**Kick-off: rope manipulator with gripper for front axle subframes**

An integrator wants a hand-guided pneumatic rope manipulator, hung in an overhead light crane, with a gripper. One operator will lift pressed-steel front axle subframes out of a transport rack and set them on a workpiece carrier. The integrator fits each unit to one customer's cell, so spans and settings must suit the site.

**Load**
- The subframe weighs 18 kg. Heavier axle parts will follow: rate the lift at 150 kg including the gripper, with 115 kg left for the part.
- The part offers two horns, 64 mm thick, each with a 20 mm hole, 30 mm deep, in the face toward the operator. The holes are 622 mm apart, and the horns' top edges lie 36.5 mm above their centres.

**Movement**
- 1,600 mm of lift, starting with the part on the floor, at up to 0.6 m/s.
- At least 2.1 m across the beams and 2.3 m along them.
- Under 50 N to push, and endless rotation about the vertical.
- A stop button never higher than 1.9 m.

**Site**
- Dry indoor shop with air at 5 bar and no electricity.
- Two IPE 160 beams (82 mm flanges), 3 m long and 3 m apart, undersides 4,625 mm above the floor. They may be 8 mm out of level and 5 mm out of parallel.
- Our equipment may weigh 300 kg without the part.
- The gripper may be 900 mm wide and 520 mm deep, to enter the rack.

**Safety**
- EN 14238 applies.
- If air fails, the part stays held and up, and can be let down by hand.
- The gripper can't release a hanging part.

We expect 40 units a year. This is a middle-priced product: cost counts, but less than safety. We are a fabrication and assembly shop; the volume pays for no dies or moulds, and two fitters build each unit.

## Design

**Finding 1.6 m of lift under the beams**

The rated load is 150 × 9.81 = 1,470 N on the ropes. With the part on the floor, the gripper's crossbar is 1,045 mm up and its suspension pin 1,789 mm up; at full lift that pin is at 3,389 mm. The crane takes its share from above: hangers, runways and bridge bring the bridge's underside to 3,990 mm. That leaves 601 mm for the lift.

A vertical cylinder with 1,600 mm of stroke is about 1,790 mm long, so it can't fit. Laid flat and pulling one to one, it needs trolleys about 1.9 m apart at the ends of its body, and they leave only some 1.5 m of travel on a 3.8 m bridge. I lay the cylinder flat and reeve the ropes two to one: 800 mm of piston travel gives 1,600 mm of lift, in a housing 2.19 m long.

The piston must push 2 × 1,470 = 2,940 N. An 80 mm bore gives 2,510 N at 5 bar and fails; 100 mm gives 3,927 N. The cylinder pushes an aluminium crosshead along two 16 mm rods. Each 5 mm rope runs from an anchor round a sheave on the crosshead, over an outlet sheave and down. The sheaves are turned polyamide, 100 mm at the rope's centre, or 20 rope diameters.

The front trolley hangs 10 mm from the line of the ropes, so it takes nearly all the load and the long housing isn't levered by it.

**Moving it by hand**

With the rated load, an estimated 260 to 270 kg rolls along the runways, so 50 N allows 1.9 percent rolling resistance. That calls for aluminium crane extrusion; the same section in steel weighs 2.9 times as much. The extrusion must be a stock section, sawn to each site's spans; a supplier has yet to confirm it. Four equal trolleys each run on four polyamide wheels with sealed ball bearings. At the bridge's overhanging end one trolley carries about 2.4 kN, or 600 N a wheel.

The beams won't be true. Nuts above and below each hanger bar level the runways by 10 mm each way. At the bridge, each 12 mm trolley plate floats on a 20 mm sleeve, which absorbs 8 mm out of parallel.

**Turning without winding up**

On a single rope, the swivel's drag would twist the rope whenever the operator turns the gripper. Two ropes 150 mm apart resist: with the empty gripper on 2.01 m of rope, 324 N × 0.075² / 2.01 gives about 0.9 Nm. A rocking yoke shares the load between them.

The swivel turns on a thrust bearing, with two ball bearings 35 mm apart for tilting. Its hollow spindle is thinnest at the nut's thread groove, where 89 mm² carries 1,470 N: 16 MPa, plus bending. A hose led past the swivel would wind up, so I buy a five-passage rotary union and put it inside the housing. It passes the supply and four signals and drags 0.1 Nm. The tubes come down as coils round the ropes. At full lift, 201 mm remains between the rope sockets and the glands above; 22 turns of 6 mm tube close to 132 mm.

**Holding two horns**

The holes are the natural place to carry the part. A 19 mm pin enters each by 7 mm, with 1 mm of play. At 115 kg each pin carries 565 N, about 26 mm from its shoulder: 150 MPa in the 10 mm shank if the shoulder gives no help. The pins are therefore 42CrMo4, with induction-hardened heads.

Something must keep the horns on the pins. A cylinder pressing directly with 1,670 N needs an 80 mm bore at 5 bar, since 63 mm gives 1,560 N, and it lets go when air fails. I use a toggle with a 40 mm compact cylinder, which pushes with 628 N; I estimate that shutting takes 360 N. The knee ends 1.25 mm past centre on a 44 mm link and stays locked without air. Two arms press with 100 Nm / 0.06 m = 1,670 N against a pad on six disc springs.

When the clamp opens, two small springs push the pad 7.5 mm out, past the pin's tip, and strip the part off. Acetal shoes and printed guides steer the horns in.

The frame is 40 × 40 × 2 mm square tube, and the handles' brackets and cross tubes are aluminium. With a 3 mm wall and steel brackets and cross tubes, the gripper would weigh 3.7 kg more and leave up to 2.7 kg too little for the part. Half the part's load at 311 mm from the middle gives under 55 MPa in the crossbar, at the spring-pin holes. A handle pushed sideways with 250 N twists its 3 mm bracket with about 65 MPa. The clamp carriers are bolted round the bar, so they need no welding jig on it. Forty units a year suit laser-cut plate, sawn tube, welding and turned pins. The few shaped plastic pieces are sintered from PA12 powder, which needs no mould.

**Air as the only control**

One precision regulator balances the empty gripper, another the loaded one. For 33 kg the cylinder needs 2 × 324 / 7,854 mm² = 0.83 bar; with the subframe it needs 1.27 bar.

A spring-applied brake on the rod holds 6 kN against 2,940 N. A blocking valve with a flow fuse sits on the cylinder's port. Any of the three stop buttons, a lost part, low reservoir pressure or too fast a rise vents the line that keeps both released.

The clamps move only while two buttons are held. With a part in the clamps, the same buttons only lower it; the clamps open once cylinder pressure is under 0.95 bar, which should mean that the part rests. Without air, the brake's hand release and a bleed valve let the load down.

A 5-litre reservoir behind a check valve keeps the controls alive for setting down. It can't make another full lift.

The supply pipe has a 10 mm bore. At 0.6 m/s the cylinder takes 2.36 l/s, so the compressed air moves at no more than 30 m/s there.

**Building and reaching it**

Frames are welded and coated first. Each toggle is built on the bench, slid between its cheeks and held by one shoulder screw. The swivel is built on its spindle, and its nut is locked through a hole in the housing. Cylinder, crosshead and valves go into the chassis from below, before the cover. On site come runways, bridge, lift and gripper; then the jaws are shimmed to a sample part. Raising the lift unit takes a hoist; that two fitters then suffice must be tried. The filter bowl, pressure knob, dump valve and bleed valve are reached through a window in the cover's belly.

**Check against the brief**

- Rated load: met in thrust, 1,963 N available on the ropes at 5 bar against 1,470 N. Each moving sheave bends its axle's 9.6 mm undercut with 1,470 N × 17 mm, or 288 MPa if the seat gives no help; preload and fatigue must be worked out.
- 115 kg for the part: not shown yet. Gripper, swivel and yoke are estimated at 32 to 34 kg, which leaves at least 150 − 34 = 116 kg. That is a margin of only 1 kg, and the change to the clamps' opening below will use some of it, so the finished gripper must be weighed, and lightened if it tops 35 kg.
- Lift: met, 1,600 mm from the floor.
- Travel: met, 2.36 m across and 2.62 m along the beams, against 2.1 and 2.3 m.
- Speed and pushing force: to be tested.
- Rotation: met, endless.
- Beams: met, 10 mm of levelling each way against 8 mm, and 8 mm out of parallel against 5 mm.
- Equipment mass: met on an estimate of 222 to 242 kg, against 300 kg.
- Gripper envelope: met, 806 mm wide and 463 mm deep over bumpers and stop buttons, against 900 and 520 mm.
- Stop under 1.9 m: met in height. At full lift the button on the lower handles is at 2.32 m, so a third one sits 500 mm below it, at 1.82 m. The stroke buffers can yield 25 mm, which the ropes double; it then reaches 1.87 m. It sits on a folded aluminium leg on the operator's side of the part, which 100 N on the button bends by about 2 mm. With the part on the floor, the leg ends 168 mm above it. The brief doesn't describe the rack and the workpiece carrier, so the leg must be tried in both. If it can't clear them, clamp collars on the guide rods can limit the lift to 1,120 mm, which brings the button on the lower handles to 1.84 m, but then the full lift is missed.
- Air failure: the toggles and the brake hold by design; to be tested. The hand release and the bleed valve sit some 3.6 m up: unless the site has a platform, both need controls led down to the floor, which aren't in the model.
- No release of a hanging part: missed as it stands. The threshold equals 38 kg on the ropes, and gripper plus subframe weigh 51 kg, so someone holding up 13 kg could deceive it. Opening must also wait until the part pushes both clamps up, however hard anyone lifts the handles, and be tested with the part partly held up. Shut clamps grip the horns too hard for them to slip on the pins, so it has to be worked out how the clamps can give a little on the crossbar and feel that push.
- EN 14238: open while a hanging part can be released; once that is mended, to be tested on each installation.
- Price: not costed; bought units and shop hours must be priced before release.

Two weak spots remain. A horn 0.5 mm off its size changes the clamping force by an estimated 480 N, so the shims matter. The loaded gripper also hangs about 1 degree off plumb by estimate; the swivel's slots shift it only 4 mm each way, which corrects about a quarter of that. Full correction needs slots with about 16 mm each way. The buyer still has to give the horns' tolerance.

The model that follows doesn't yet have the change to the clamps' opening that the list above calls for. Please don't release it for building without it.

design.py (build123d, millimetres) builds the pieces and their assembly, and ends with product, the parts list, where each made piece names the folder of its shop programs. Its other words: bodies: what moves as one, the first standing still; joins: how the copies of a body hold; joints: a tree, each at 0 in the pose drawn; stops: copies that meet at the end of a range; loops: pins that close a linkage; couples: gears, screws, belts and cables; springs: their two ends; cables: drawn only; order: each copy with the way it comes from, and how far; show: about six seconds of the product at work; stands: false if it is held, hung or bolted down; mounted: what a wall, door or bench holds; carries: the load of its use; yearly: how many are made in a year; spec: the ratings, loads, sizes and flows of such a product; drives: what moves each axis; tools: tool points with their payload. Part 1 of 5:

FILE: design.py
"""Rope-hung pneumatic manipulator in an XY light crane, with a gripper for front axle subframes."""
from functools import cache
from math import asin, atan2, cos, degrees, hypot, radians, sin, tan

from build123d import *


X, Y, Z = Vector(1, 0, 0), Vector(0, 1, 0), Vector(0, 0, 1)
SIDES = (-1, 1)
BASE = (Align.CENTER, Align.CENTER, Align.MIN)
TOP = (Align.CENTER, Align.CENTER, Align.MAX)
CUT = Mode.SUBTRACT
CLEAR = {4: 4.5, 5: 5.5, 6: 6.6, 8: 9, 10: 11, 12: 13, 16: 17}  # clearance holes
SUNK = {5: 11.6, 6: 13.5, 10: 22.5}  # countersinks for ISO 10642
NUT = {4: (7, 3.2), 5: (8, 4.7), 6: (10, 5.2), 8: (13, 6.8), 10: (16, 8.4), 12: (18, 10.8), 16: (24, 14.8), 20: (30, 18), 24: (36, 21.5)}  # across flats, height
CAP_HEAD = {4: (7, 3), 5: (8.5, 4), 6: (10, 5), 8: (13, 6), 10: (16, 8), 12: (18, 10), 16: (24, 14)}  # head, key
CIRCLIP, CIRCLIP_GROOVE = {12: (11.5, 16), 15: (14.3, 19.5)}, 1.1  # DIN 471: groove, outside
BORE_CLIP = {32: (33.7, 27.3, 1.2), 35: (37, 30.2, 1.5)}  # DIN 472: groove, inside, thickness
E_CLIP = {6: (12, 0.7), 9: (18.5, 1.1)}  # DIN 6799: outside, thickness
B626, B6201, B6202, B6004, B6005, B51105 = (6, 19, 6), (12, 32, 10), (15, 35, 11), (20, 42, 12), (25, 47, 12), (25, 42, 11)  # bore, outside, width
HK0808, LINK_BUSH, PIVOT_BUSH = (8, 12, 8), (8, 10, 5), (10, 12, 15)  # a drawn-cup needle bearing, and PTFE-lined bushes ISO 3547
WASHER_T = 1.6
PRESS, PRESS_BEARING, PRESS_PLASTIC = 0.03, 0.012, 0.08  # interference in metal, round a ball bearing, in plastics
CLIP_GROOVE = {6: 0.8, 9: 1.3}

# ---- Gripper frame. Heights count from the crossbar's centre; the operator stands at +y.
BAR_Z = 1045  # at the foot of the stroke the load reaches the floor
TUBE, TUBE_WALL, TUBE_R = 40, 2, 4
HALF = TUBE / 2
BAR_L, CAP_T = 800, 3
PLATE_T, PLATE_W, BOLT_Y = 5, 76, 26  # the plates that are clamped on the crossbar
POST_PLATE_L, POST_BOLT_X = 100, 42
DOWEL_D, DOWEL_X = 6, 34  # two spring pins centre the posts on the crossbar
POST_FROM, POST_TOP = HALF + PLATE_T, 450
KNEE_Z, FOOT_ANGLE = -374, 30  # the lower post slants back from here
STUB_Z = 52
LEAD_D, LEAD_AT, LEAD_CLIPS = 8, (5, 26), (-280, -358)  # the two leads down the back of the lower post
HEAD_Z, HEAD_T, HEAD_HALF, HEAD_LOW, CHEEK_T = 486, 8, 58, 452, 5
HEAD_SLOT, TRIM_Y, TRIM = (38, 60), 47, 8  # the swivel is shifted by TRIM to hang the gripper plumb
GLAND_Y, GLAND_Z, TAB_T = -75, 427, 5
CONDUIT_D, CONDUIT_WALL, CONDUIT_PITCH = 22, 0.7, 7
CONDUIT_WAY = [(-8, GLAND_Y, GLAND_Z), (-18, GLAND_Y, GLAND_Z), (-44, -64, 418), (-58, -38, 400), (-60, -5, 384), (-50, 30, 378), (-24, 58, 392),
               (8, 70, 424), (34, 70, 474), (48, 70, 520), (52, 70, 565), (52, 70, 590), (52, 70, 612)]

# ---- Handles: an upper and a lower pair, each on a cross tube
LEVELS = ((55, 37), (30, -440))  # front face and middle height of each handle plate
HANDLE_PLATE = (155, 75, 6)
CROSS_D, CROSS_WALL, CROSS_L = 30, 2, 478
SHELL_W, SHELL_H, SHELL_T, SHELL_R, SHELL_GAP, BASE_T = 36, 72, 21, 6, 1, 37
SHELL_BOLT, SHELL_SINK, SHELL_RECESS = 23.5, (11, 7), (22, 1.5)
MIDDLE_X, END_X = 59, 214
CROSS_Y = HANDLE_PLATE[2] + SHELL_T + SHELL_GAP
BRACKET_Y, BRACKET_T = CROSS_Y + SHELL_GAP + BASE_T, 3
BRACKET_IN, BRACKET_OUT, BRACKET_TOP, BRACKET_LOW = -68, 22, 150, -79
SLOT_AT, SLOT = (-6, 111), (41, 16)
STOP_AT, BUTTON_HOLE = (-46, 112), 22.5
GRIP_D, GRIP_R, GRIP_OUT, GRIP_ENDS, GRIP_THREAD = 20, 40, 85, (-68, 80), 16
POD, POD_AT, POD_WALL, POD_SCREWS = (42, 50, 50), (1, 121), 3, [(-15, 17), (15, 17)]
STOP_POD, STOP_POD_AT = (42, 78, 70), (STOP_AT[0], 106)  # the mushroom stands 37 above the clamp button, free for a palm
STOP_POD_SCREWS = [(sx * 15, sy * 32) for sx in SIDES for sy in SIDES]
# The third stop hangs LEG_DROP under the one on the lower handles: 1817 above the floor at full lift, 1867 with the buffers squeezed
LEG_X, LEG_W, LEG_FLANGE, LEG_BEND, LEG_DROP, LEG_TOP = 112, 56, 20, 4, 500, SHELL_H / 2
LEG_L = LEG_TOP + LEG_DROP - STOP_POD_AT[1] + STOP_POD[1] / 2 + 4

# ---- Control box, a stock enclosure. Its own z points forward from its back.
BOX_W, BOX_H, BOX_D, BOX_R, BOX_T, BOX_Z = 295, 205, 103, 9, 2.5, 260
BACK_T, LID_T, LID_SKIN, LID_RIM, LID_EDGE, LID_SINK = 3, 12, 3, 3, 1, (9.5, 6)
LID_SCREWS = [(sx * (BOX_W / 2 - BOX_R), sy * (BOX_H / 2 - BOX_R)) for sx in SIDES for sy in SIDES]
BOX_POST_D, BOX_THREAD = 15, 14
STRAP, STRAP_X, STRAP_Z = (250, 30, 6), 115, 75
BOX_SCREWS = [(sx * STRAP_X, sy * STRAP_Z) for sx in SIDES for sy in SIDES]
GAUGE_AT, GAUGE_HOLE = 44, 56.5
ELBOW_AT, ELBOW_HOLE, ELBOW_DROP, ELBOW_TURN = (3, 52), 40.5, 48, 12
HOSE_AT, HOSE_BEND, HOSE_TAIL = 76, 26, 70
INLET_AT, INLET_HOLE = (102, 48), 24
BREATHER_AT, BREATHER_D = (91, 32), 12
PANEL, PANEL_GAP = (260, 176, 4), 3
PANEL_Z = BACK_T + PANEL_GAP + PANEL[2]
VALVES = {"regulator": (36, 60, 36), "selector": (22, 56, 32), "clamp": (22, 66, 32), "two hand": (42, 60, 44), "logic": (30, 66, 26), "manifold": (20, 66, 26),
          "set down": (22, 56, 32), "run": (22, 56, 32), "speed": (22, 56, 32)}  # the last three stand in the lift unit
VALVE_PORTS = {"regulator": ("in", "out"), "selector": ("empty", "loaded", "switch", "gauge", "out"), "clamp": ("open", "shut", "to open", "to shut", "in"), "two hand": ("left", "right", "out"),
               "logic": ("stop", "held", "is open", "hands", "to open", "to shut", "load", "in", "set down", "lower", "run"), "manifold": ("field", "clamp", "logic", "loaded", "empty", "in"),
               "set down": ("out", "sense", "bleed", "in"), "run": ("set down", "in", "out"), "speed": ("in", "fall", "brake", "sense")}
VALVE_AT = {"regulator": [(-85, 44), (-35, 44)], "selector": [(15, 44)], "manifold": [(65, 44)], "two hand": [(-80, -44)], "logic": [(-35, -44)], "clamp": [(50, -44)]}
VALVE_FOOT, VALVE_FOOT_T, PORT_H = 10, 4, 8
VALVE_SCREWS = [(x, y + s * (VALVES[kind][1] + VALVE_FOOT) / 2) for kind, spots in VALVE_AT.items() for x, y in spots for s in SIDES]

# ---- Toggle clamps. Points are (y, z).
CLAMP_X, CARRIER_L, CARRIER_BOLT_X = 311, 125, 54
GAP, SIDE_T = 60, 5  # between the cheeks
THROAT_FRONT, THROAT_BACK, THROAT_TOP, CLAMP_LOW, CLAMP_BACK = -38, 47, -140, -217, 70
FLANGE_Y, FLANGE_T, FLANGE_TOP, ROD_Z = -130, 8, -138, -168
CYL_W, CYL_L, CYL_PITCH, CYL_STROKE, CYL_ROD, CYL_NOSE = 54.5, 95, 38, 50, 12, 7  # ISO 21287, bore 40
CYL_Y, CYL_PORT = FLANGE_Y - FLANGE_T, 37
CYL_SCREWS = [(sx * CYL_PITCH / 2, sy * CYL_PITCH / 2) for sx in SIDES for sy in SIDES]
# At 100 N m the arms press with 1670 N and the links carry 4170. Shutting then takes 360 N of the cylinder's 628, and opening 220 of its 572 (5 bar, bushes at friction 0.1).
# Without air, the knee is levered back through the cheek's window.
PIVOT, CRANK, PAST_CENTRE = (-70, -124), 24, 1.25
KNEE = (PIVOT[0] + CRANK + PAST_CENTRE, ROD_Z)
LINK_RISE = PIVOT[1] - ROD_Z
LINK_L = hypot(LINK_RISE, PAST_CENTRE)
SQUARE, PIN_D, PIN_FIT, RUN = 16, 8, 0.03, 0.05  # PIN_FIT, RUN: running clearances, off the shaft
CRANK_T, LINK_T, LINK_W, ARM_T, ROLLER_D, ROLLER_W, SHIM = 10, LINK_BUSH[2], 17, 8, 20, HK0808[2], 0.2
LINK_WAIST = 10
LINK_X = CRANK_T / 2 + SHIM
ROLLER_X = LINK_X + LINK_T + SHIM
ARM_X = GAP / 2 - 0.5 - ARM_T
ARM_HUB, ARM_FOOT, ARM_DROP, ARM_THREAD, THRUST_PAD = 16, 38, 60, 16, (8, 6)
EYE_D, EYE_STUD = 16, 11
EYE_L = KNEE[0] - (CYL_Y + CYL_NOSE + CYL_STROKE)
SHOE_T, SHOE_Y, SHOE_TOE = 10, THROAT_FRONT + 2, (-47, -238)
TRACK_W, TRACK_Y, TRACK_TOP, TRACK_LOW = GAP - 2 * (SHOE_T + SHIM), (-116, THROAT_FRONT), ROD_Z - ROLLER_D / 2, CLAMP_LOW
TRACK_BOLTS, TRACK_HOLE = [(-104, -208), (-48, -208)], 10.1  # for shoulder screws ISO 7379, as at the pivot
ARM_STOP = (PIVOT[0] + ARM_HUB + 7.2, -145)  # the corners of its head stay 1 mm clear of the shut arm; it only catches an arm whose link has failed
JAW_BOLTS = [(59, -150), (59, -208)]
JAW_TOP, JAW_LOW, JAW_W = -142, -216, GAP - 2 * SHIM
# The open pad stands PAD_OUT forward and covers the pin's tip, so the horn slides in past the pin, and is pushed off it again.
PAD_T, PAD_W, PAD_RAMP, PAD_GAP, PAD_OUT, PAD_SHIM = 8, 58, (22, 7), 1, 7.5, 1  # the shims, 0.5 to 1.5 thick, set the clamping force
PAD_SCREWS, PAD_SPRING = [(-21, -12), (21, -12)], (1, 11, 15, 30)  # wire, outside, fitted and free length
DISC_SPRING, DISC_COUNT, DISC_PACK = (16.3, 31.5, 1.75), 6, 13.4  # DIN 2093 A 31.5, in series: 1.3 squeezed of 4.2; a horn 0.5 off its size changes the force by 480 N
PIN_Z, LOCATOR_D, LOCATOR_OUT, LOCATOR_SHANK, LOCATOR_NECK = PIVOT[1] - ARM_DROP, 19, 5, 10, 16
SENSE_SCREWS = [(40, -76), (40, -113)]
HORN_GUIDE_W, HORN_GUIDE_T, HORN_GUIDE_SCREWS, HORN_IN = 44, 11, [(-12, -128), (12, -128)], 258
GUARD_T, GUARD_H, GUARD_OUT, GUARD_IN, GUARD_RETURN = 3, 56, -26.5, 65, 33
BUMPER_T, BUMPER_H, BUMPER_OUT, BUMPER_IN, BUMPER_RETURN = 6, 28, -28, 73, 27
PART_FRONT, PART_BACK, PART_TOP, PART_TILT = PIVOT[0] + ARM_FOOT + THRUST_PAD[1], THROAT_BACK - PAD_GAP - PAD_T, PIN_Z + 36, 5

# ---- Swivel and yoke. Stud and housing turn with the gripper
FOOT_Z, FOOT_T = HEAD_Z + HEAD_T, 8
SHAFT_D, STUD_LOW, STUD_THREAD_TOP, PORT_Z = 25, 480, 519, 535
HOUSING_D, HOUSING_H, HOUSING_BORE, DISC_Z, DISC_T, DISC_PILOT, DISC_BOLT_R = 70, 124, 43, 556, 12, 2, 27
DISC_SCREWS = [(DISC_BOLT_R * cos(radians(a)), DISC_BOLT_R * sin(radians(a))) for a in (60, 180, 300)]
PILOT_TOP = DISC_Z + DISC_T + DISC_PILOT
SWIVEL_Z = DISC_Z + DISC_T + HOUSING_H  # the depths of spindle and housing count down from here
LAND, COLLAR_T = 20, 4  # a 6005 above and a 6004 below the thrust bearing, 35 apart, take the tilting moments
COLLAR_AT = LAND + B51105[2]
RADIAL_AT = COLLAR_AT + COLLAR_T
LOCK_AT = RADIAL_AT + B6004[2]
GRUB_AT, TIP_END, TIP_SLOT = LOCK_AT + 5, 62, (5, 4.5)
NECK, NECK_D, SPINDLE_HEAD, SPINDLE_BORE, HOSE_EYE = 2, 30, 20, 15, 14
SPINDLE_TOP, INLET_DEPTH = -NECK - SPINDLE_HEAD, -NECK - SPINDLE_HEAD / 2
# The rotary union drags 0.1 N m; the two ropes hold the spindle against 0.9 N m.
UNION_D, UNION_H, UNION_FLAT, UNION_FOOT, UNION_SCREW, UNION_SHAFT, UNION_HEAD, UNION_RING = 36, 40, 12, (40, 4), 16, 12, (24, 6), 8
UNION_PORTS, UNION_WINDOW = [(SIDES[k % 2] * 5.5, 16 + 6 * k) for k in range(4)], (32, 25)  # on the flat toward +x; the housing's opening, and its height
SPIGOT_D, SPIGOT_L, SEAL_AT, SEAL_ROOT, SEAL_GROOVE = 14, 10, 5, 10.7, 2.65
HOLDER_Z, HOLDER_SCREW, HOLDER_T, HOLDER_THREAD = 606, 10, 5, 9
HOLDER_R, HOLDER_TURN = hypot(*CONDUIT_WAY[-1][:2]), degrees(atan2(CONDUIT_WAY[-1][1], CONDUIT_WAY[-1][0]))
CROWN_Z, CROWN_D, CROWN_T, CROWN_BOLT = SWIVEL_Z - SPINDLE_TOP, 104, 8, 20
CROWN_SCREWS = [(sx * CROWN_BOLT, sy * CROWN_BOLT) for sx in SIDES for sy in SIDES]
YOKE_RISE, YOKE_T, YOKE_H, YOKE_PIN, FORK_T, FORK_GAP = 22, 10, 32, 12, 6, 11
YOKE_Z = CROWN_Z + CROWN_T + YOKE_RISE
FORK_W = FORK_GAP + 2 * FORK_T
SWAY = round(degrees(asin(-YOKE_H / 2 / hypot(YOKE_RISE, CROWN_D / 2)) + atan2(YOKE_RISE, CROWN_D / 2)), 1)  # the yoke meets the flange's rim
SOCKET_H = 95

# ---- Lift unit. Its origin is on the cylinder's axis
LIFT_Z, STROKE, OVERRUN = 3800, 800, 25  # the buffers have OVERRUN to work in before the piston meets a cap
ROPE_D, ROPE_Y = 5, 75
SHEAVE_R, SHEAVE_D, SHEAVE_BACK, SHEAVE_FACE = 50, 110, -9, 11  # SHEAVE_R: to the rope's centre, 20 rope diameters across
CHASSIS_W, CHASSIS_T, CHASSIS_TOP, CHASSIS_LIP = 226, 3, 80, 25
WEB_Z, FRAME_T, FRAME_LOW = CHASSIS_TOP - CHASSIS_T, 8, -80
FRONT_X, FRONT_BOLT, MOUNT_T, MOUNT_SHIM = 39, 35, 15, 2  # the shim, 1 to 3 thick, is chosen to suit the welded chassis
MOUNT_W, MOUNT_H = 120, 114
RAM_W, RAM_L, RAM_PITCH, RAM_ROD, RAM_NOSE, RAM_BOSS, BRAKE_L = 110, 138 + STROKE + 2 * OVERRUN, 89, 25, 53 + OVERRUN, 55, 100  # ISO 15552, bore 100
RAM_SCREWS = [(sy * RAM_PITCH / 2, sz * RAM_PITCH / 2) for sy in SIDES for sz in SIDES]
CAP_X = FRONT_X - MOUNT_SHIM - MOUNT_T
RAM_PORT = CAP_X  # from each end of the cylinder
BULK_X = CAP_X - RAM_L - BRAKE_L
BRAKE_X, KEY_HOLE = BULK_X + BRAKE_L / 2, 24  # a key reaches the brake's hand release through cover and tray
JAM_T, CROSSHEAD_L, CROSSHEAD_LOW, CROSSHEAD_TOP, AXLE_AT = 10, 60, -20, 42, 45
CROSSHEAD_X = BULK_X - RAM_NOSE - JAM_T
GUIDE_D, GUIDE_Y, GUIDE_Z, GUIDE_BUSH = 16, 42, 20, (18, 25)
BUFFER_D, BUFFER_L = 32, RAM_NOSE + JAM_T - FRAME_T  # a pair takes 130 J in 24 mm
# The upper stop: the collars are drawn at the full 1600 of lift, and are clamped further forward to suit the site. At 240 forward, the stop button on the lower handles is at 1837, or 1887 with the buffers squeezed.
STOP_COLLAR, COLLAR_SCREWS, COLLAR_SEAT = (34, 29), [(12, 7.5), (12, 21.5)], 4
END_PLATE_X = BULK_X - FRAME_T - 2 * BUFFER_L - STROKE - CROSSHEAD_L - STOP_COLLAR[1]
KEEPER_T, KEEPER_W, KEEPER_Y = 10, 32, 26
CHASSIS_END = END_PLATE_X - FRAME_T - KEEPER_T - 4
GUIDE_L = BULK_X - END_PLATE_X + FRAME_T - 0.5
STUB_HEX, STUB_OFF, STUB_THREAD = 22, 14, 21  # STUB_OFF: from the axle's seat to the sheave's middle
ROPE_GAP, GUARD_PIN, COMB_T, COMB_SCREW, COMB_THREAD = 1.5, 6, 3, 12, 12  # a slack rope can't pass between a sheave's rim and its pin or comb
GUARD_PIN_R, GUARD_PIN_TURN = SHEAVE_D / 2 + ROPE_GAP + GUARD_PIN / 2, 20
GUARD_PIN_AT = (GUARD_PIN_R * cos(radians(GUARD_PIN_TURN)) - SHEAVE_R, GUARD_PIN_R * sin(radians(GUARD_PIN_TURN)))
OUTLET_Y, OUTLET_BACK = ROPE_Y + STUB_OFF, -120
HANG_X, HANG_RISE, HANG_BOLT = (-10, BULK_X - FRAME_T / 2), 30, 16
ROPE_GUIDE_T, ROPE_GUIDE_BACK, ROPE_GUIDE_SCREWS = 10, -88, (-70, 20)
TRAY_W, TRAY_H, TRAY_T, TRAY_BEND, TRAY_FRONT, EDGE_THREAD = 218, 25, 3, 4, -92, 12
TRAY_Z = FRAME_LOW - TRAY_T
TRAY_SCREWS = [(x, s * y) for x, y in ((-106, OUTLET_Y + FRAME_T / 2), (BULK_X - FRAME_T / 2, 75)) for s in SIDES]
TANK_D, TANK_L, TANK_AT, TANK_FEET = 130, 400, (-610, -42), 120
SERVICE_L, SERVICE_AT, PILOT_AT, LOWERING_AT, UNIT_PITCH = 180, (-690, 68), (-490, 68), (-330, 68), 40
BLEED_AT, BLEED_D, UNDER_RAM = (-561, 88), 14, -67
MONITOR_X, MONITOR_Y = {"set down": -320, "run": -420, "speed": -520}, -88
SUPPLY_AT, HOSE_HOLE, PIPE_HOLE, PIPE_ENDS, PIPE_WALL = (-900, 90), 20.5, 16, (-100, 122), 1  # the rigid pipe keeps 6.5 from the rope
TRAY_WINDOW_AT, TRAY_WINDOW = (-222, 50), (84, 64)
RIB_LOW = 58
COVER_T, COVER_LOW, BELLY_LOW = 1.5, -92, -245
COVER_LINE = [(CHASSIS_END - 2, WEB_Z), (CHASSIS_END - 2, -45), (CHASSIS_END + 47, COVER_LOW), (-1100, COVER_LOW), (-850, BELLY_LOW), (-185, BELLY_LOW), (-185, COVER_LOW), (TRAY_FRONT, COVER_LOW)]
COVER_SCREWS, COVER_SCREW_Z, CLINCH_HOLE = (-2080, -1600, -1120, -630, -140), 48, 6.4
SERVICE_WINDOW_AT, SERVICE_WINDOW = (-655, 58), (260, 90)  # under the filter bowl, the pressure knob, the dump valve and the bleed valve
COIL_D, COIL_TUBE, COIL_TURNS, COIL_GLAND, GLAND_H = 60, 6, 22, 20, 25
COIL_LOW, COIL_TOP = BAR_Z + YOKE_Z + SOCKET_H, LIFT_Z + FRAME_LOW - ROPE_GUIDE_T - GLAND_H

# ---- Light crane. The site sets the spans, which may be twice as long; these suit one work cell
RAIL_W, RAIL_H, RAIL_LIP, RAIL_SLOT, RAIL_ROOF = 100, 200, 8, 20, 73
T_SLOT, T_MOUTH, RAIL_PORT, RAIL_THREAD, ROLLER_THREAD = (42, 21), 18, (40, 84), 18, 14
BRIDGE_L, BRIDGE_X, RUNWAY_L, RUNWAY_X, RUNWAY_Y = 3800, -300, 3000, (-1800, 1200), 650
TROLLEY_T, TROLLEY_HALF, TROLLEY_NOSE, TROLLEY_DROP, WHEEL_X, GUIDE_ROLLER_X = 12, 112, 150, 80, 75, 135
WHEEL_D, WHEEL_W, WHEEL_IN, AXLE_D, AXLE_HALF = 64, 20, 14, 15, 18
WHEEL_Z = RAIL_LIP + WHEEL_D / 2
STOP_IN, STOP_D, STOP_SLEEVE, END_CAP_T = 60, 40, (12, 20, RAIL_W - 10.2), 4
ANGLE_T, ANGLE_W, ANGLE_FOOT, ANGLE_RISE, ANGLE_BOLT = 6, 60, 60, 40, 44
# Each fork's bolt clamps a sleeve, on which the trolley plate floats; the runways may so be 8 out of parallel. The lift unit's lugs are welded with a gauge between them.
BRIDGE_SLEEVE, LUG_SLEEVE = (17, 26, 20), (17, 26, 15)
FORK_HALF, BRIDGE_FORK = (LUG_SLEEVE[2] + 0.5) / 2, BRIDGE_SLEEVE[2] / 2
BLOCK, ANGLE_BEND = (40, 20), 8
BRIDGE_Z = LIFT_Z + CHASSIS_TOP + HANG_RISE + TROLLEY_DROP
RUNWAY_Z = BRIDGE_Z + RAIL_H + ANGLE_RISE + TROLLEY_DROP
HANGER_Y, HANGER_GAP, HANGER_BAR, HANGER_ROD, CLAW_X = [RUNWAY_Y + k * 1300 for k in (-1, 0, 1)], 55, (240, 40, 20), 130, 54
PACKER, PACKER_HOLE = (44, 40, 40), 4  # the nuts over and under each bar level the runway by 10 each way
BEAM_Z = RUNWAY_Z + RAIL_H + HANGER_GAP + HANGER_BAR[2] + PACKER[2]
HOSE_D, CLIP_EYE, CLIP_Y, CLIP_X = 12, (60, 12), (-780, 300, 1200, 2080), (-1560, -1100, -650)  # the air hose and its clips on a runway and on the bridge
BEAM_H, BEAM_W, BEAM_FLANGE, BEAM_WEB = 160, 82, 7.4, 5  # IPE 160
REACH = STOP_IN + STOP_D / 2 + TROLLEY_HALF
BRIDGE_RANGE = [RUNWAY_Y - RUNWAY_L / 2 + REACH, RUNWAY_Y + RUNWAY_L / 2 - REACH]
TROLLEY_RANGE = [BRIDGE_X - BRIDGE_L / 2 + REACH - HANG_X[1], BRIDGE_X + BRIDGE_L / 2 - REACH - HANG_X[0]]


def at(x=0, y=0, z=0, to=Z, right=None):
    """A place: own z points along `to`, own x along `right`."""
    return Plane((x, y, z), x_dir=right or (Y if abs(to.X) > 0.9 else X), z_dir=to).location


def profile(corners, plane=Plane.XY):
    """A closed outline through (x, y) or (x, y, corner radius)."""
    points = [tuple(c[:2]) for c in corners]
    if sum(a[0] * b[1] - a[1] * b[0] for a, b in zip(points, points[1:] + points[:1])) < 0:
        points.reverse()
    with BuildSketch(plane) as sketch:
        Polygon(*points, align=None)
        for x, y, r in (c for c in corners if len(c) == 3 and c[2]):
            fillet(sketch.vertices().sort_by_distance((x, y, 0))[0], r)
    return sketch.sketch


def spun(corners):
    """The half section (radius, z) of a round piece."""
    return profile(corners, Plane.XZ)


def mirrored(half):
    """An outline from its right half."""
    return [*half, *[(-c[0], *c[1:]) for c in reversed(half) if c[0]]]


def groove(r, root, middle, width):
    return [(r, middle - width / 2), (root, middle - width / 2), (root, middle + width / 2), (r, middle + width / 2)]


def clip_groove(bore, r, start):
    """The groove of a DIN 472 circlip that lies on a bearing's face at `start`, from the mouth inward."""
    root, _, t = BORE_CLIP[bore]
    return groove(r, root / 2, start + (t + 0.1) / 2, t + 0.1)[::-1]


def hexagon(flats, z=0):
    with BuildSketch(Plane.XY.offset(z)) as sketch:
        RegularPolygon(flats / 2, 6, major_radius=False)
    return sketch.sketch


def folded(line, t, r):
    """The section of a strip of thickness t that lies to the left of line and is bent with inner radius r."""
    points = [Vector(*p) for p in line]
    ways = [(b - a).normalized() for a, b in zip(points, points[1:])]
    near, far = [], []
    for k, p in enumerate(points):
        before, after = ways[max(k - 1, 0)], ways[min(k, len(ways) - 1)]
        q = p + Z.cross(before + after) * (t / (1 + before.dot(after)))
        turn = before.cross(after).Z
        radii = (0, 0) if abs(turn) < 1e-9 else (r + t, r) if turn > 0 else (r, r + t)
        near.append((p.X, p.Y, radii[0]))
        far.append((q.X, q.Y, radii[1]))
    return near + far[::-1]


# ======== Standard parts

@cache
def make_cap_screw(d, length):
    head, key = CAP_HEAD[d]
    with BuildPart() as screw:
        revolve(spun([(0, -length), (0.4 * d, -length), (d / 2, 0.1 * d - length), (d / 2, 0), (head / 2, 0), (head / 2, 0.9 * d), (head / 2 - 0.1 * d, d), (0, d)]), Axis.Z)
        extrude(hexagon(key, d), -0.55 * d, mode=CUT)
    return screw.part


@cache
def make_button_screw(d, length):
    head, high, key = {4: (7.6, 2.2, 2.5), 5: (9.5, 2.75, 3), 6: (10.5, 3.3, 4), 8: (14, 4.4, 5)}[d]
    with BuildPart() as screw:
        revolve(spun([(0, -length), (d / 2, -length), (d / 2, 0), (head / 2, 0), (head / 2, 0.6 * high, 0.4 * high), (0.62 * key, high), (0, high)]), Axis.Z)
        extrude(hexagon(key, high), -0.6 * high, mode=CUT)
    return screw.part


@cache
def make_sunk_screw(d, length):
    with BuildPart() as screw:
        revolve(spun([(0, -length), (d / 2, -length), (d / 2, -0.62 * d), (1.12 * d, 0), (0, 0)]), Axis.Z)
        extrude(hexagon(d - 2), -0.4 * d, mode=CUT)
    return screw.part


@cache
def make_tapping_screw():
    with BuildPart() as screw:
        revolve(spun([(0, -13), (0.35, -13), (1.75, -10.2), (1.75, 0), (3.3, 0), (3.3, 2.9, 1.2), (0, 2.9)]), Axis.Z)
        with Locations(Pos(0, 0, 2.9), Pos(0, 0, 2.9) * Rot(0, 0, 90)):
            Box(3.6, 0.8, 1.4, align=TOP, mode=CUT)
    return screw.part


@cache
def make_hex_bolt(d, length):
    with BuildPart() as bolt:
        extrude(hexagon(NUT[d][0]), {6: 4, 8: 5.3, 10: 6.4, 12: 7.5, 16: 10}[d])
        Cylinder(d / 2, length, align=TOP)
    return bolt.part


@cache
def make_nut(d, kind="plain"):
    """kind: plain ISO 4032, thin ISO 4035, lock ISO 10511."""
    flats, high = NUT[d][0], d / 2 if kind == "thin" else NUT[d][1]
    with BuildPart() as nut:
        extrude(hexagon(flats), high)
        if kind == "lock":
            top = 5 if d == 4 else high + 0.3 * d
            revolve(spun([(0, high), (0.47 * flats, high), (0.4 * flats, top), (0, top)]), Axis.Z)
        Hole(d / 2)
    return nut.part


@cache
def make_ring(bore, outside, length):
    """Washers, sleeves, bushes, buffers and the rings of bearings."""
    with BuildPart() as ring:
        Cylinder(outside / 2, length, align=BASE)
        Hole(bore / 2)
    return ring.part


@cache
def make_spring_pin(d, length):
    """ISO 8752, as it sits in its drilled hole."""
    with BuildPart() as pin:
        Cylinder((d + PRESS) / 2, length, align=BASE)
        chamfer(pin.edges().filter_by(GeomType.CIRCLE), 0.1 * d)
        Hole(0.3 * d)
        Box(d, 0.5, length, align=(Align.MIN, Align.CENTER, Align.MIN), mode=CUT)
    return pin.part


@cache
def make_shoulder_screw(length):
    """ISO 7379 with a 10 mm shoulder and an M8 thread."""
    with BuildPart() as screw:
        revolve(spun([(0, -length - 13), (4, -length - 13), (4, -length), (4.99, -length), (4.99, 0), (8, 0), (8, 6.4), (7.4, 7), (0, 7)]), Axis.Z)
        extrude(hexagon(5, 7), -4.2, mode=CUT)
    return screw.part


@cache
def make_clinch_nut():
    with BuildPart() as nut:
        Cylinder(4.35, 2, align=BASE)
        Cylinder(CLINCH_HOLE / 2, 0.9, align=TOP)
        Hole(2.5)
    return nut.part


@cache
def make_pressed_bush(size, play=0):
    """Bore, outside and length, as it sits in its reamed seat."""
    return make_ring(size[0] + play, size[1] + PRESS, size[2])


def make_grub_screw():
    """ISO 4026 M5 x 5."""
    with BuildPart() as screw:
        revolve(spun([(0, -5), (1.9, -5), (2.5, -4.4), (2.5, 0), (0, 0)]), Axis.Z)
        extrude(hexagon(2.5), -2, mode=CUT)
    return screw.part


@cache
def make_disc_springs():
    """The stack as the shut clamp squeezes it; both ends bear on their rims."""
    inner, rim, t, pitch = DISC_SPRING[0] / 2, DISC_SPRING[1] / 2, DISC_SPRING[2], DISC_PACK / DISC_COUNT
    pairs, cone, land = [k * pitch for k in range(1, DISC_COUNT, 2)], pitch - t, 0.6
    outside = [p for z in pairs for p in ((rim, z - cone), (inner + land, z), (rim, z + cone))]
    inside = [p for z in reversed(pairs) for p in ((rim - land, z + pitch), (inner, z + t), (inner, z - t))]
    with BuildPart() as stack:
        revolve(spun([(rim, 0), *outside, (rim, DISC_PACK), *inside, (rim - land, 0)]), Axis.Z)
    return stack.part


@cache
def make_threaded_rod(d, length):
    with BuildPart() as rod:
        Cylinder(d / 2, length, align=TOP)
    return rod.part


@cache
def make_inner_ring(size):
    return make_ring(size[0], size[0] + 0.32 * (size[1] - size[0]), size[2])


@cache
def make_outer_ring(size):
    return make_ring(size[0] + 0.32 * (size[1] - size[0]) + 0.1, size[1], size[2])


@cache
def make_clip(groove):
    outside, t = E_CLIP[groove]
    with BuildPart() as clip:
        Cylinder(outside / 2, t, align=BASE)
        Hole(groove / 2)
        extrude(profile([(0, -0.42 * groove), (0.3 * groove, -0.42 * groove), (outside / 2, -0.62 * groove), (outside / 2, 0.62 * groove), (0.3 * groove, 0.42 * groove), (0, 0.42 * groove)]), t, mode=CUT)
    return clip.part


@cache
def make_circlip(shaft):
    root, outside = CIRCLIP[shaft]
    with BuildPart() as clip:
        Cylinder(outside / 2, 1, align=BASE)
        Hole(root / 2)
        with Locations((shaft / 2, 0)):
            Box(shaft / 2, 2, 3, mode=CUT)
    return clip.part


@cache
def make_bore_clip(bore):
    root, inside, t = BORE_CLIP[bore]
    with BuildPart() as clip:
        Cylinder(root / 2, t, align=BASE)
        Hole(inside / 2)
        with Locations((bore / 2, 0)):
            Box(bore / 2, 6, 3 * t, mode=CUT)
    return clip.part


@cache
def make_o_ring(bore):
    with BuildPart() as ring:
        Torus(bore / 2 + 1, 1)
    return ring.part


@cache
def make_hose_gland(thread, flats, bore):
    """The thread points to -z."""
    with BuildPart() as gland:
        Cylinder(thread / 2, 9, align=TOP)
        extrude(hexagon(flats), 4)
        revolve(spun([(0, 4), (thread / 2, 4), (thread / 2, 6), (flats / 2 + 1, 6), (flats / 2 + 1, GLAND_H, 3), (0, GLAND_H)]), Axis.Z)
        Hole(bore / 2)
    return gland.part


# ======== Bought units of the gripper

@cache
def make_bar_cap():
    inside = TUBE - 2 * TUBE_WALL
    with BuildPart() as cap:
        with BuildSketch():
            RectangleRounded(TUBE, TUBE, TUBE_R)
        extrude(amount=CAP_T)
        chamfer(cap.faces().sort_by(Axis.Z)[-1].edges(), 1)
        with BuildSketch():
            RectangleRounded(inside, inside, 2)
            Rectangle(inside - 5, inside - 5, mode=CUT)
        extrude(amount=-12)
    return cap.part


@cache
def make_tube_plug():
    r = CROSS_D / 2 - CROSS_WALL + PRESS_PLASTIC / 2
    with BuildPart() as plug:
        revolve(spun([(0, 0), (r - 2, 0), (r - 2, -12), (r, -12), (r, 0), (CROSS_D / 2, 0), (CROSS_D / 2, 3, 2), (0, 3)]), Axis.Z)
    return plug.part


@cache
def make_grommet(length, width, wall, rim=2):
    """For a slot or hole of this size in a wall from z = 0 to z = wall."""
    with BuildPart() as grommet:
        for z, high, grow in ((-2, 2, 3), (0, wall, 0), (wall, 2, 6)):
            with BuildSketch(Plane.XY.offset(z)):
                SlotOverall(length + grow, width + grow) if length > width else Circle((width + grow) / 2)
                SlotOverall(length - 2 * rim, width - 2 * rim, mode=CUT) if length > width else Circle(width / 2 - rim, mode=CUT)
            extrude(amount=high)
        ends = grommet.faces().sort_by(Axis.Z)
        fillet(ends[0].edges() + ends[-1].edges(), 1.2)
    return grommet.part


@cache
def make_push_button():
    """Panel face at z = 0, for a 22.5 hole."""
    with BuildPart() as button:
        revolve(spun([(0, -30), (3.5, -30), (3.5, -24), (10, -24), (10, -12), (11, -12), (11, 0), (14.5, 0), (14.5, 7, 1.5), (11, 7), (11, 10, 1.5), (0, 10)]), Axis.Z)
    return button.part


@cache
def make_stop_button():
    with BuildPart() as button:
        revolve(spun([(0, -12), (11, -12), (11, 0), (14, 0), (14, 8), (9, 8), (9, 16), (20, 16), (20, 25, 6), (0, 27)]), Axis.Z)
    return button.part


@cache
def make_stop_valve():
    """Screws on the stop button from inside the pod."""
    with BuildPart() as valve:
        revolve(spun([(11, 0), (13.5, 0), (13.5, 11, 1.5), (8, 11), (8, 15, 1), (4, 15), (4, 19), (0, 19), (0, 9.5), (11, 9.5)]), Axis.Z)
    return valve.part


@cache
def make_stop_fitting():
    """The bulkhead for the stop valve's tubes; its thread points to -z."""
    with BuildPart() as fitting:
        revolve(spun([(0, -12), (11, -12), (11, 0), (13.5, 0), (13.5, 6, 1.5), (8, 6), (8, 15, 1), (4, 15), (4, 19), (0, 19)]), Axis.Z)
    return fitting.part


@cache
def make_lead_clip():
    """Sticks on the post at y = 0."""
    x, y = LEAD_AT[0], LEAD_AT[1] - HALF
    with BuildPart() as clip:
        extrude(profile(mirrored([(16, 0), (16, 12, 4)])), 7, both=True)
        with Locations((0, y)):
            with GridLocations(2 * x, 0, 2, 1):
                Hole(LEAD_D / 2 + 0.2)
    return clip.part


def make_breather():
    """Lets the valves' exhaust out of the box; its thread points to -z."""
    with BuildPart() as breather:
        Cylinder(BREATHER_D / 2, 9, align=TOP)
        extrude(hexagon(17), 3)
        revolve(spun([(0, 3), (6.5, 3), (6.5, 7, 1.5), (0, 7)]), Axis.Z)
    return breather.part


@cache
def make_panel_nut(d, flats, high):
    with BuildPart() as nut:
        extrude(hexagon(flats), high)
        Hole(d / 2)
    return nut.part


def make_gauge():
    with BuildPart() as gauge:
        revolve(spun([(0, -38), (4, -38), (4, -28), (28, -28), (28, 0), (31.5, 0), (31.5, 5, 1.4), (26, 5), (26, 3.5), (27, 3.5), (27, 2), (0, 2)]), Axis.Z)
    return gauge.part


def make_gauge_dial():
    with BuildPart() as dial:
        Cylinder(27, 1.5, align=BASE)
        with Locations((0, 0, 1.5)):
            with PolarLocations(21, 11, -45, 297):
                Box(5, 0.8, 0.3, align=TOP, mode=CUT)
        extrude(profile([(-6, -1.5), (20, -0.3), (20, 0.3), (-6, 1.5)], Plane.XY.offset(1.5)), 0.8)
    return dial.part


def make_elbow():
    """M40 x 1.5 through the box's floor at z = 0; the socket points along x, and its hose turns to +y."""
    level = Plane.XZ.shift_origin((0, 0, -ELBOW_DROP))
    with BuildPart() as elbow:
        revolve(spun([(0, 12), (20, 12), (20, 0), (26, 0), (26, -13, 2), (21, -13), (21, -ELBOW_DROP), (0, -ELBOW_DROP)]), Axis.Z)
        revolve(profile([(-20, 0), (-20, 19.5, 17), (26, 19.5), (26, 23, 1), (36, 23, 1), (36, 20.5), (40, 20.5), (40, 23, 1), (52, 23, 1), (52, 21), (68, 21, 1.5), (68, 18), (HOSE_AT, 18), (HOSE_AT, 0)], level),
                Axis(level.origin, X))
        with Locations((0, 0, 12)):
            Cylinder(15, 12 + ELBOW_DROP, align=TOP, mode=CUT)
        with Locations(at(-6, 0, -ELBOW_DROP, X)):
            Cylinder(14, HOSE_AT + 6, align=BASE, mode=CUT)
        revolve(elbow.faces().filter_by(Plane.YZ).sort_by(Axis.X)[-1], Axis((HOSE_AT, HOSE_BEND, 0), Z), 90)
        extrude(elbow.faces().filter_by(Plane.XZ).sort_by(Axis.Y)[-1], HOSE_TAIL, Y)
    return elbow.part


def make_conduit_gland():
    """M25 x 1.5; the thread points to -z."""
    with BuildPart() as gland:
        revolve(spun([(8, -21), (12.5, -21), (12.5, 0), (14.5, 0), (14.5, 6), (13, 6), (13, 8), (14.5, 8), (14, 32, 1.5), (CONDUIT_D / 2, 32), (CONDUIT_D / 2, 23), (8, 23)]), Axis.Z)
        with Locations((0, 0, 19)):
            with PolarLocations(14.6, 10):
                Box(2, 2, 14, mode=CUT)
    return gland.part


@cache
def conduit_line():
    return Spline(*CONDUIT_WAY[1:], tangents=(-X, Z), tangent_scalars=(1, 1))


@cache
def conduit_seams():
    """A direction across the conduit at each hundredth of its length, carried along without twist."""
    way, seams = conduit_line(), [Z]
    for along_it in (way % (k / 100) for k in range(1, 101)):
        seams.append(along_it.cross(seams[-1]).cross(along_it).normalized())
    return seams


def conduit_ring(u):
    way = conduit_line()
    return Plane(way @ u, x_dir=(way % u).cross(conduit_seams()[round(100 * u)]).cross(way % u), z_dir=way % u)


def make_conduit():
    crest, root, ribs = CONDUIT_D / 2, CONDUIT_D / 2 - 1.6, int(conduit_line().length / CONDUIT_PITCH)
    mouth = Plane(CONDUIT_WAY[0], x_dir=Z, z_dir=-X)
    outside = [(mouth, crest), *[(conduit_ring((k + f) / ribs), r) for k in range(ribs) for f, r in ((0.1, crest), (0.55, crest), (0.82, root))], (conduit_ring(1), crest)]
    inside = [(plane, r - CONDUIT_WALL) for plane, r in outside]
    hoops = [Edge.make_circle(r, plane) for plane, r in outside + inside[::-1]]
    return Solid(Shell([Face.make_surface_from_curves(a, b) for a, b in zip(hoops, hoops[1:] + hoops[:1])])).fix()


def port_spots(kind):
    """Where a valve's push-in ports stand on its top: in one row, or in two if they are many."""
    names, span = VALVE_PORTS[kind], VALVES[kind][1] - 12
    return {name: (SIDES[k % 2] * 6 * (len(names) > 6), span * (k / (len(names) - 1) - 0.5)) for k, name in enumerate(names)}


@cache
def make_valve(kind):
    """Stands on a foot with two holes."""
    w, l, h = VALVES[kind]
    with BuildPart() as valve:
        Box(w, l, h, align=BASE)
        chamfer(valve.edges().filter_by(Axis.Z), 2)
        Box(14, l + 2 * VALVE_FOOT, VALVE_FOOT_T, align=BASE)
        with Locations((0, 0, h)):
            with Locations(*port_spots(kind).values()):
                Cylinder(4.5, PORT_H, align=BASE)
            if kind == "regulator":
                Cylinder(14, 16, align=BASE)
                Cylinder(11, 36, align=BASE)
        with GridLocations(0, l + VALVE_FOOT, 1, 2):
            Hole(CLEAR[4] / 2)
    return valve.part


@cache
def make_clamp_cylinder():
    """ISO 21287: front face at z = 0, ports toward +x."""
    with BuildPart() as body:
        with BuildSketch():
            RectangleRounded(CYL_W, CYL_W, 6)
        extrude(amount=-CYL_L)
        with Locations((0, 0, -CYL_L / 2)):
            with GridLocations(CYL_W, 24, 2, 2):
                Box(5, 4, CYL_L, mode=CUT)
        for z in (-12, 12 - CYL_L):
            with Locations(at(CYL_W / 2, 0, z, X)):
                Cylinder(5, 10, align=BASE)
            with Locations(at(CYL_PORT, 0, z, Y)):
                Cylinder(5.5, 22)
        Cylinder(CYL_ROD / 2 + RUN, 15, align=TOP, mode=CUT)
        with Locations((0, 0, -14)):
            Cylinder(20, CYL_STROKE + 16, align=TOP, mode=CUT)
        for z in (0, 16 - CYL_L):
            with Locations(*[(x, y, z) for x, y in CYL_SCREWS]):
                Cylinder(3, 16, align=TOP, mode=CUT)
    return body.part


@cache
def make_clamp_piston():
    """Drawn at the end of its stroke, in the cylinder's coordinates."""
    tip = CYL_NOSE + CYL_STROKE
    with BuildPart() as piston:
        revolve(spun([(0, -30), (20 - RUN, -30), (20 - RUN, -14), (CYL_ROD / 2, -14), (CYL_ROD / 2, tip), (4, tip), (4, tip - 14), (0, tip - 14)]), Axis.Z)
    return piston.part


@cache
def make_closed_sensor():
    with BuildPart() as sensor:
        Box(30, 22, 18, align=BASE)
        chamfer(sensor.edges().group_by(Axis.Z)[-1], 1)
    return sensor.part


@cache
def make_open_sensor():
    with BuildPart() as sensor:
        extrude(profile([(-14, 0), (14, 0), (14, 12, 1), (-5, 12, 1), (-5, 7), (-14, 7, 1)], Plane.XZ), 14, both=True)
    return sensor.part


@cache
def make_silencer():
    with BuildPart() as silencer:
        extrude(hexagon(13), 4)
        revolve(spun([(0, 4), (6, 4), (6, 19, 1), (0, 19)]), Axis.Z)
    return silencer.part


@cache
def make_part_valve():
    """In the clamp's coordinates: its plunger rests on the subframe's top edge."""
    with BuildPart() as valve:
        extrude(profile([(12, -121), (48, -121), (48, -66), (12, -66)], Plane.YZ.offset(GAP / 2)), -20)
        extrude(profile([(-55, -106, 2), (12, -106), (12, -80), (-55, -80, 2)], Plane.YZ.offset(18)), -32)
        with Locations(at(0, -55, -93, -Y)):
            Cylinder(6.5, 4, align=BASE)
        with Locations((20, 24, -121)):
            Cylinder(6, 12, align=TOP)
            Cylinder(3, -121 - PART_TOP, align=TOP)
        with Locations(*[at(GAP / 2, y, z, X) for y, z in SENSE_SCREWS]):
            Cylinder(2, 10, align=TOP, mode=CUT)
    return valve.part


@cache
def make_thrust_screw():
    """M5 with a ball-jointed pad, whose face is z = 0. It is screwed home in the arm, and needs no setting."""
    r, high = THRUST_PAD[0] / 2, THRUST_PAD[1]
    with BuildPart() as screw:
        revolve(spun([(0, -high - ARM_THREAD), (2.5, -high - ARM_THREAD), (2.5, -high), (r, -high), (r, 0, 0.8), (0, 0)]), Axis.Z)
        extrude(hexagon(2.5, -high - ARM_THREAD), 3, mode=CUT)
    return screw.part


@cache
def make_port_plug():
    with BuildPart() as plug:
        Cylinder(5, 7, align=TOP)
        extrude(hexagon(5), -4, mode=CUT)
    return plug.part


@cache
def make_port_fitting():
    with BuildPart() as fitting:
        Cylinder(5, 7, align=TOP)
        extrude(hexagon(13), 6)
        Cylinder(6, 16, align=BASE)
        Hole(2.5)
    return fitting.part


@cache
def make_signal_fitting():
    with BuildPart() as fitting:
        Cylinder(2.5, 5, align=TOP)
        extrude(hexagon(8), 5)
        Cylinder(4, 14, align=BASE)
        Hole(1.25)
    return fitting.part


UNION_TOP, UNION_FLOOR, UNION_BORE = UNION_H + UNION_HEAD[1], 6, 4


def make_union_body():
    """Stands on the stud's disc. The supply leaves by the spigot, the four signals by the flat; the channels inside are left out"""
    r, (foot_d, foot_t) = SPIGOT_D / 2 - RUN, UNION_FOOT
    with BuildPart() as body:
        revolve(spun([(UNION_BORE / 2, -SPIGOT_L), (r - 0.6, -SPIGOT_L), (r, 1 - SPIGOT_L), *groove(r, SEAL_ROOT / 2, -SEAL_AT, SEAL_GROOVE), (r, 0), (foot_d / 2, 0), (foot_d / 2, foot_t),
                      (UNION_D / 2, foot_t), (UNION_D / 2, UNION_H), (UNION_SHAFT / 2, UNION_H), (UNION_SHAFT / 2, UNION_FLOOR), (UNION_BORE / 2, UNION_FLOOR)]), Axis.Z)
        with Locations(*[(s * (UNION_FLAT + 5), 0, foot_t) for s in SIDES]):
            Box(10, UNION_D, UNION_H, align=BASE, mode=CUT)
        with GridLocations(2 * UNION_SCREW, 0, 2, 1):
            Hole(CLEAR[4] / 2)
        with Locations(*[at(UNION_FLAT, y, z, X) for y, z in UNION_PORTS]):
            Cylinder(2.5, 6, align=TOP, mode=CUT)
    return body.part


def make_union_shaft():
    """Five tubes plug into its head; its lug lies in the slot of the spindle's tip, which holds it against turning only."""
    r, head, foot = UNION_SHAFT / 2 - RUN, UNION_HEAD[0] / 2, UNION_FLOOR + RUN
    with BuildPart() as shaft:
        revolve(spun([(UNION_BORE / 2, foot), (r, foot), (r, UNION_H + RUN), (head, UNION_H + RUN), (head, UNION_TOP), (UNION_BORE / 2, UNION_TOP)]), Axis.Z)
        with Locations((-SPINDLE_BORE / 2 - 2.5, 0, UNION_TOP)):
            Box(4, TIP_SLOT[0] - 0.2, SWIVEL_Z - TIP_END + TIP_SLOT[1] - 0.5 - PILOT_TOP - UNION_TOP, align=BASE)
        chamfer(shaft.faces().sort_by(Axis.Z)[-1].edges(), 0.8)
    return shaft.part


def make_thrust_race(on_shaft):
    """51105: the shaft washer with the balls, or the housing washer."""
    bore, outside, width = B51105
    return make_ring(bore, outside - 0.4, width - 3.5) if on_shaft else make_ring(bore + 1, outside, 3.5)


def make_shaft_nut():
    """Its grub screw lies along +x."""
    with BuildPart() as nut:
        revolve(spun([(10, 0), (13, 0), (16, 1.5), (16, 9.5), (10, 9.5)]), Axis.Z)
        with PolarLocations(16, 4, 45):
            Box(4, 4, 10, align=BASE, mode=CUT)
        with Locations(at(0, 0, GRUB_AT - LOCK_AT, X)):
            Cylinder(2.5, 17, align=BASE, mode=CUT)
    return nut.part


@cache
def make_wedge_socket():
    """Its pin lies along z at the origin; the rope leaves along +y."""
    with BuildPart() as socket:
        extrude(profile([(-15, -15, 14), (15, -15, 14), (15, 32), (19, 42), (11, SOCKET_H, 2), (-11, SOCKET_H, 2), (-19, 42), (-15, 32)]), FORK_W / 2, both=True)
        Box(40, 48, FORK_GAP, mode=CUT)
        Hole(YOKE_PIN / 2)
        with Locations(at(0, SOCKET_H, 0, Y)):
            Cylinder(ROPE_D / 2 + 0.5, 50, align=TOP, mode=CUT)
    return socket.part

def make_subframe():
    """The load: two side members and a cross member of pressed steel. Origin: between the locating pins."""
    face = Plane((0, PART_FRONT + 8, 0), x_dir=X, z_dir=(0, -cos(radians(PART_TILT)), sin(radians(PART_TILT))))
    top = PART_TOP - PIN_Z
    rim = [(0, -722), (215, -722, 150), (345, -770, 60), (392, -812, 30), (400, -858, 6), (561, -860, 6), (558, -822, 15), (485, -690, 120), (450, -635, 90), (448, -470, 90), (501, -385, 70), (499, -305, 60),
           (478, -248, 20), (447, -205, 70), (448, -95, 70), (500, -55, 50), (515, -20), (268, -20), (275, -48, 20), (308, -85, 50), (310, -403, 6), (0, -403)]
    horn = [(HORN_IN, top, 10), (440, top), (480, top + 8, 40), (521, 12, 14), (520, -20, 20), (497, -52, 30), (455, -42, 50), (402, -66, 50), (345, -46, 60), (270, -50, 14)]
    rib = [(345, -290, 55), (480, -268, 45), (495, -375, 60), (444, -465, 80), (444, -640, 80), (512, -775, 25), (430, -815, 60), (345, -750, 70)]
    crest = [(378, -308, 40), (472, -296, 35), (484, -370, 50), (432, -455, 80), (432, -650, 80), (490, -745, 18), (436, -778, 45), (380, -738, 45)]
    pockets = [([(28, -450, 6), (170, -452, 90), (248, -540, 70), (228, -612, 30), (200, -630, 6), (28, -476, 6)],
                [(44, -462, 4), (165, -464, 80), (235, -543, 60), (217, -603, 22), (201, -614, 4), (44, -473, 4)])]
    middle = [(26, -513, 10), (166, -634, 6), (125, -655, 40), (0, -648)], [(21, -525, 8), (145, -632, 4), (121, -643, 30), (0, -637)]
    holes = [(379, 11, 24), (461, 3, 26), (365, -70, 14), (363, -120, 19), (362, -196, 19), (349, -249, 19), (337, -281, 14), (446, -356, 17), (438, -409, 13), (285, -493, 14), (272, -465, 15),
             (316, -685, 19), (445, -720, 17), (528, -832, 15), (141, -697, 14)]

    def level(z):
        return half.edges().filter_by(lambda e: all(abs(face.to_local_coords(e @ u).Z - z) < 0.01 for u in (0, 0.5, 1)))

    with BuildPart() as half:
        extrude(profile(rim, face), -52)
        fillet(level(0).filter_by(lambda e: (e @ 0.5).X > 1 and (e @ 0.5).Z < -21), 5)
        extrude(profile(horn, Plane.XZ.offset(-PART_FRONT)), PART_FRONT - PART_BACK)
        fillet(half.faces().filter_by(Plane.XZ).filter_by(lambda f: abs(f.center().Y - PART_FRONT) < 0.01).edges(), 6)
        loft([profile(rib, face.offset(-5)), profile(crest, face.offset(22))], ruled=True)
        fillet(level(22), 9)
        extrude(profile([(318, -385, 6), (345, -385), (345, -745), (290, -738, 20), (271, -700, 30), (271, -556, 20), (316, -520, 30)], face.offset(-1)), 3.5)
        for x, y, z in ((446, -356, 22), (445, -720, 22)):
            with Locations(face * Pos(x, y, z)):
                Cone(22, 34, 8, align=TOP, mode=CUT)
        for mouth, floor in pockets:
            loft([profile(mouth, face.offset(0.5)), profile(floor, face.offset(-14))], ruled=True, mode=CUT)
        fillet(level(-14), 3.5)
        loft([profile(mirrored(middle[0][:-1]), face.offset(0.5)), profile(mirrored(middle[1][:-1]), face.offset(-14))], ruled=True, mode=CUT)
        for shape, sunk in (([(329, -89, 31), (393, -89, 31), (393, -238, 31), (329, -238, 31)], 5), ([(232, -440, 26), (305, -436, 26), (303, -520, 16), (240, -490, 26)], 5),
                            ([(407, -75, 6), (421, -75, 6), (421, -250, 6), (407, -250, 6)], 4), ([(293, -598, 8), (336, -598, 8), (336, -634, 8), (293, -634, 8)], 40)):
            extrude(profile(shape, face.offset(4)), -4 - sunk, mode=CUT)
        for window in (mirrored([(22, -538, 14), (108, -620, 10), (92, -635, 10)]), [(112, -508, 9), (150, -512, 30), (196, -562, 9), (184, -577, 9), (114, -526, 9)],
                       [(452, -870), (462, -820, 14), (490, -820, 14), (503, -870)]):
            extrude(profile(window, face.offset(30)), -100, mode=CUT)
        extrude(profile([(470, -300), (470, -215), (505, -205, 14), (520, -245, 20), (503, -275), (530, -283, 5), (527, -312, 5)], face.offset(-44)), -30)
        with BuildSketch(face.offset(30)):
            for x, y, d in holes:
                with Locations((x, y)):
                    Circle(d / 2)
        extrude(amount=-120, mode=CUT)
        with Locations(at(CLAMP_X, PART_BACK, -0.5, Y)):
            Cylinder(LOCATOR_D / 2 + 0.5, 30, align=TOP, mode=CUT)
    with BuildPart() as frame:
        add([half.part, half.part.mirror(Plane.YZ)])
        extrude(profile([(440, -530), (478, -514, 10), (503, -528, 14), (503, -572, 10), (440, -586)], face.offset(-28)), -20)
        extrude(profile([(325, -70), (296, -75, 10), (296, -165, 20), (280, -205, 30), (284, -410), (325, -410)], face.offset(-40)), -14)
        with BuildSketch(face.offset(-40)):
            add(profile([(-325, -172), (-285, -176, 20), (-262, -212, 25), (-266, -272, 12), (-325, -292)]))
            add(profile([(-325, -192), (-290, -196, 10), (-276, -218, 12), (-279, -254, 6), (-325, -262)]), mode=CUT)
        extrude(amount=-14)
        with Locations(face * Pos(474, -556, 0)):
            Cylinder(9, 60, align=TOP, mode=CUT)
    return frame.part


# ======== Bought units of the lift and the crane

RAM_PORTS = (RAM_PORT - RAM_L, -RAM_PORT)


def make_lift_cylinder():
    """ISO 15552: head face at z = 0, both ports toward -y."""
    with BuildPart() as body:
        with BuildSketch(Plane.XY, Plane.XY.offset(45 - RAM_L)):
            RectangleRounded(RAM_W, RAM_W, 10)
        extrude(amount=-45)
        Cylinder(53, RAM_L, align=TOP)
        with Locations(*RAM_SCREWS):
            Cylinder(5, RAM_L, align=TOP)
        Cylinder(RAM_BOSS / 2, 36, align=BASE)
        with Locations((0, 0, 36)):
            Cylinder(RAM_ROD / 2 + RUN, 90, align=TOP, mode=CUT)
        with Locations((0, 0, -50)):
            Cylinder(50, RAM_L - 100, align=TOP, mode=CUT)
        with Locations(*[(x, y, -RAM_L) for x, y in RAM_SCREWS]):
            Cylinder(5, 20, align=BASE, mode=CUT)
        with Locations(*[at(0, -RAM_W / 2, z, -Y) for z in RAM_PORTS]):
            Cylinder(10.5, 14, align=TOP, mode=CUT)
    return body.part
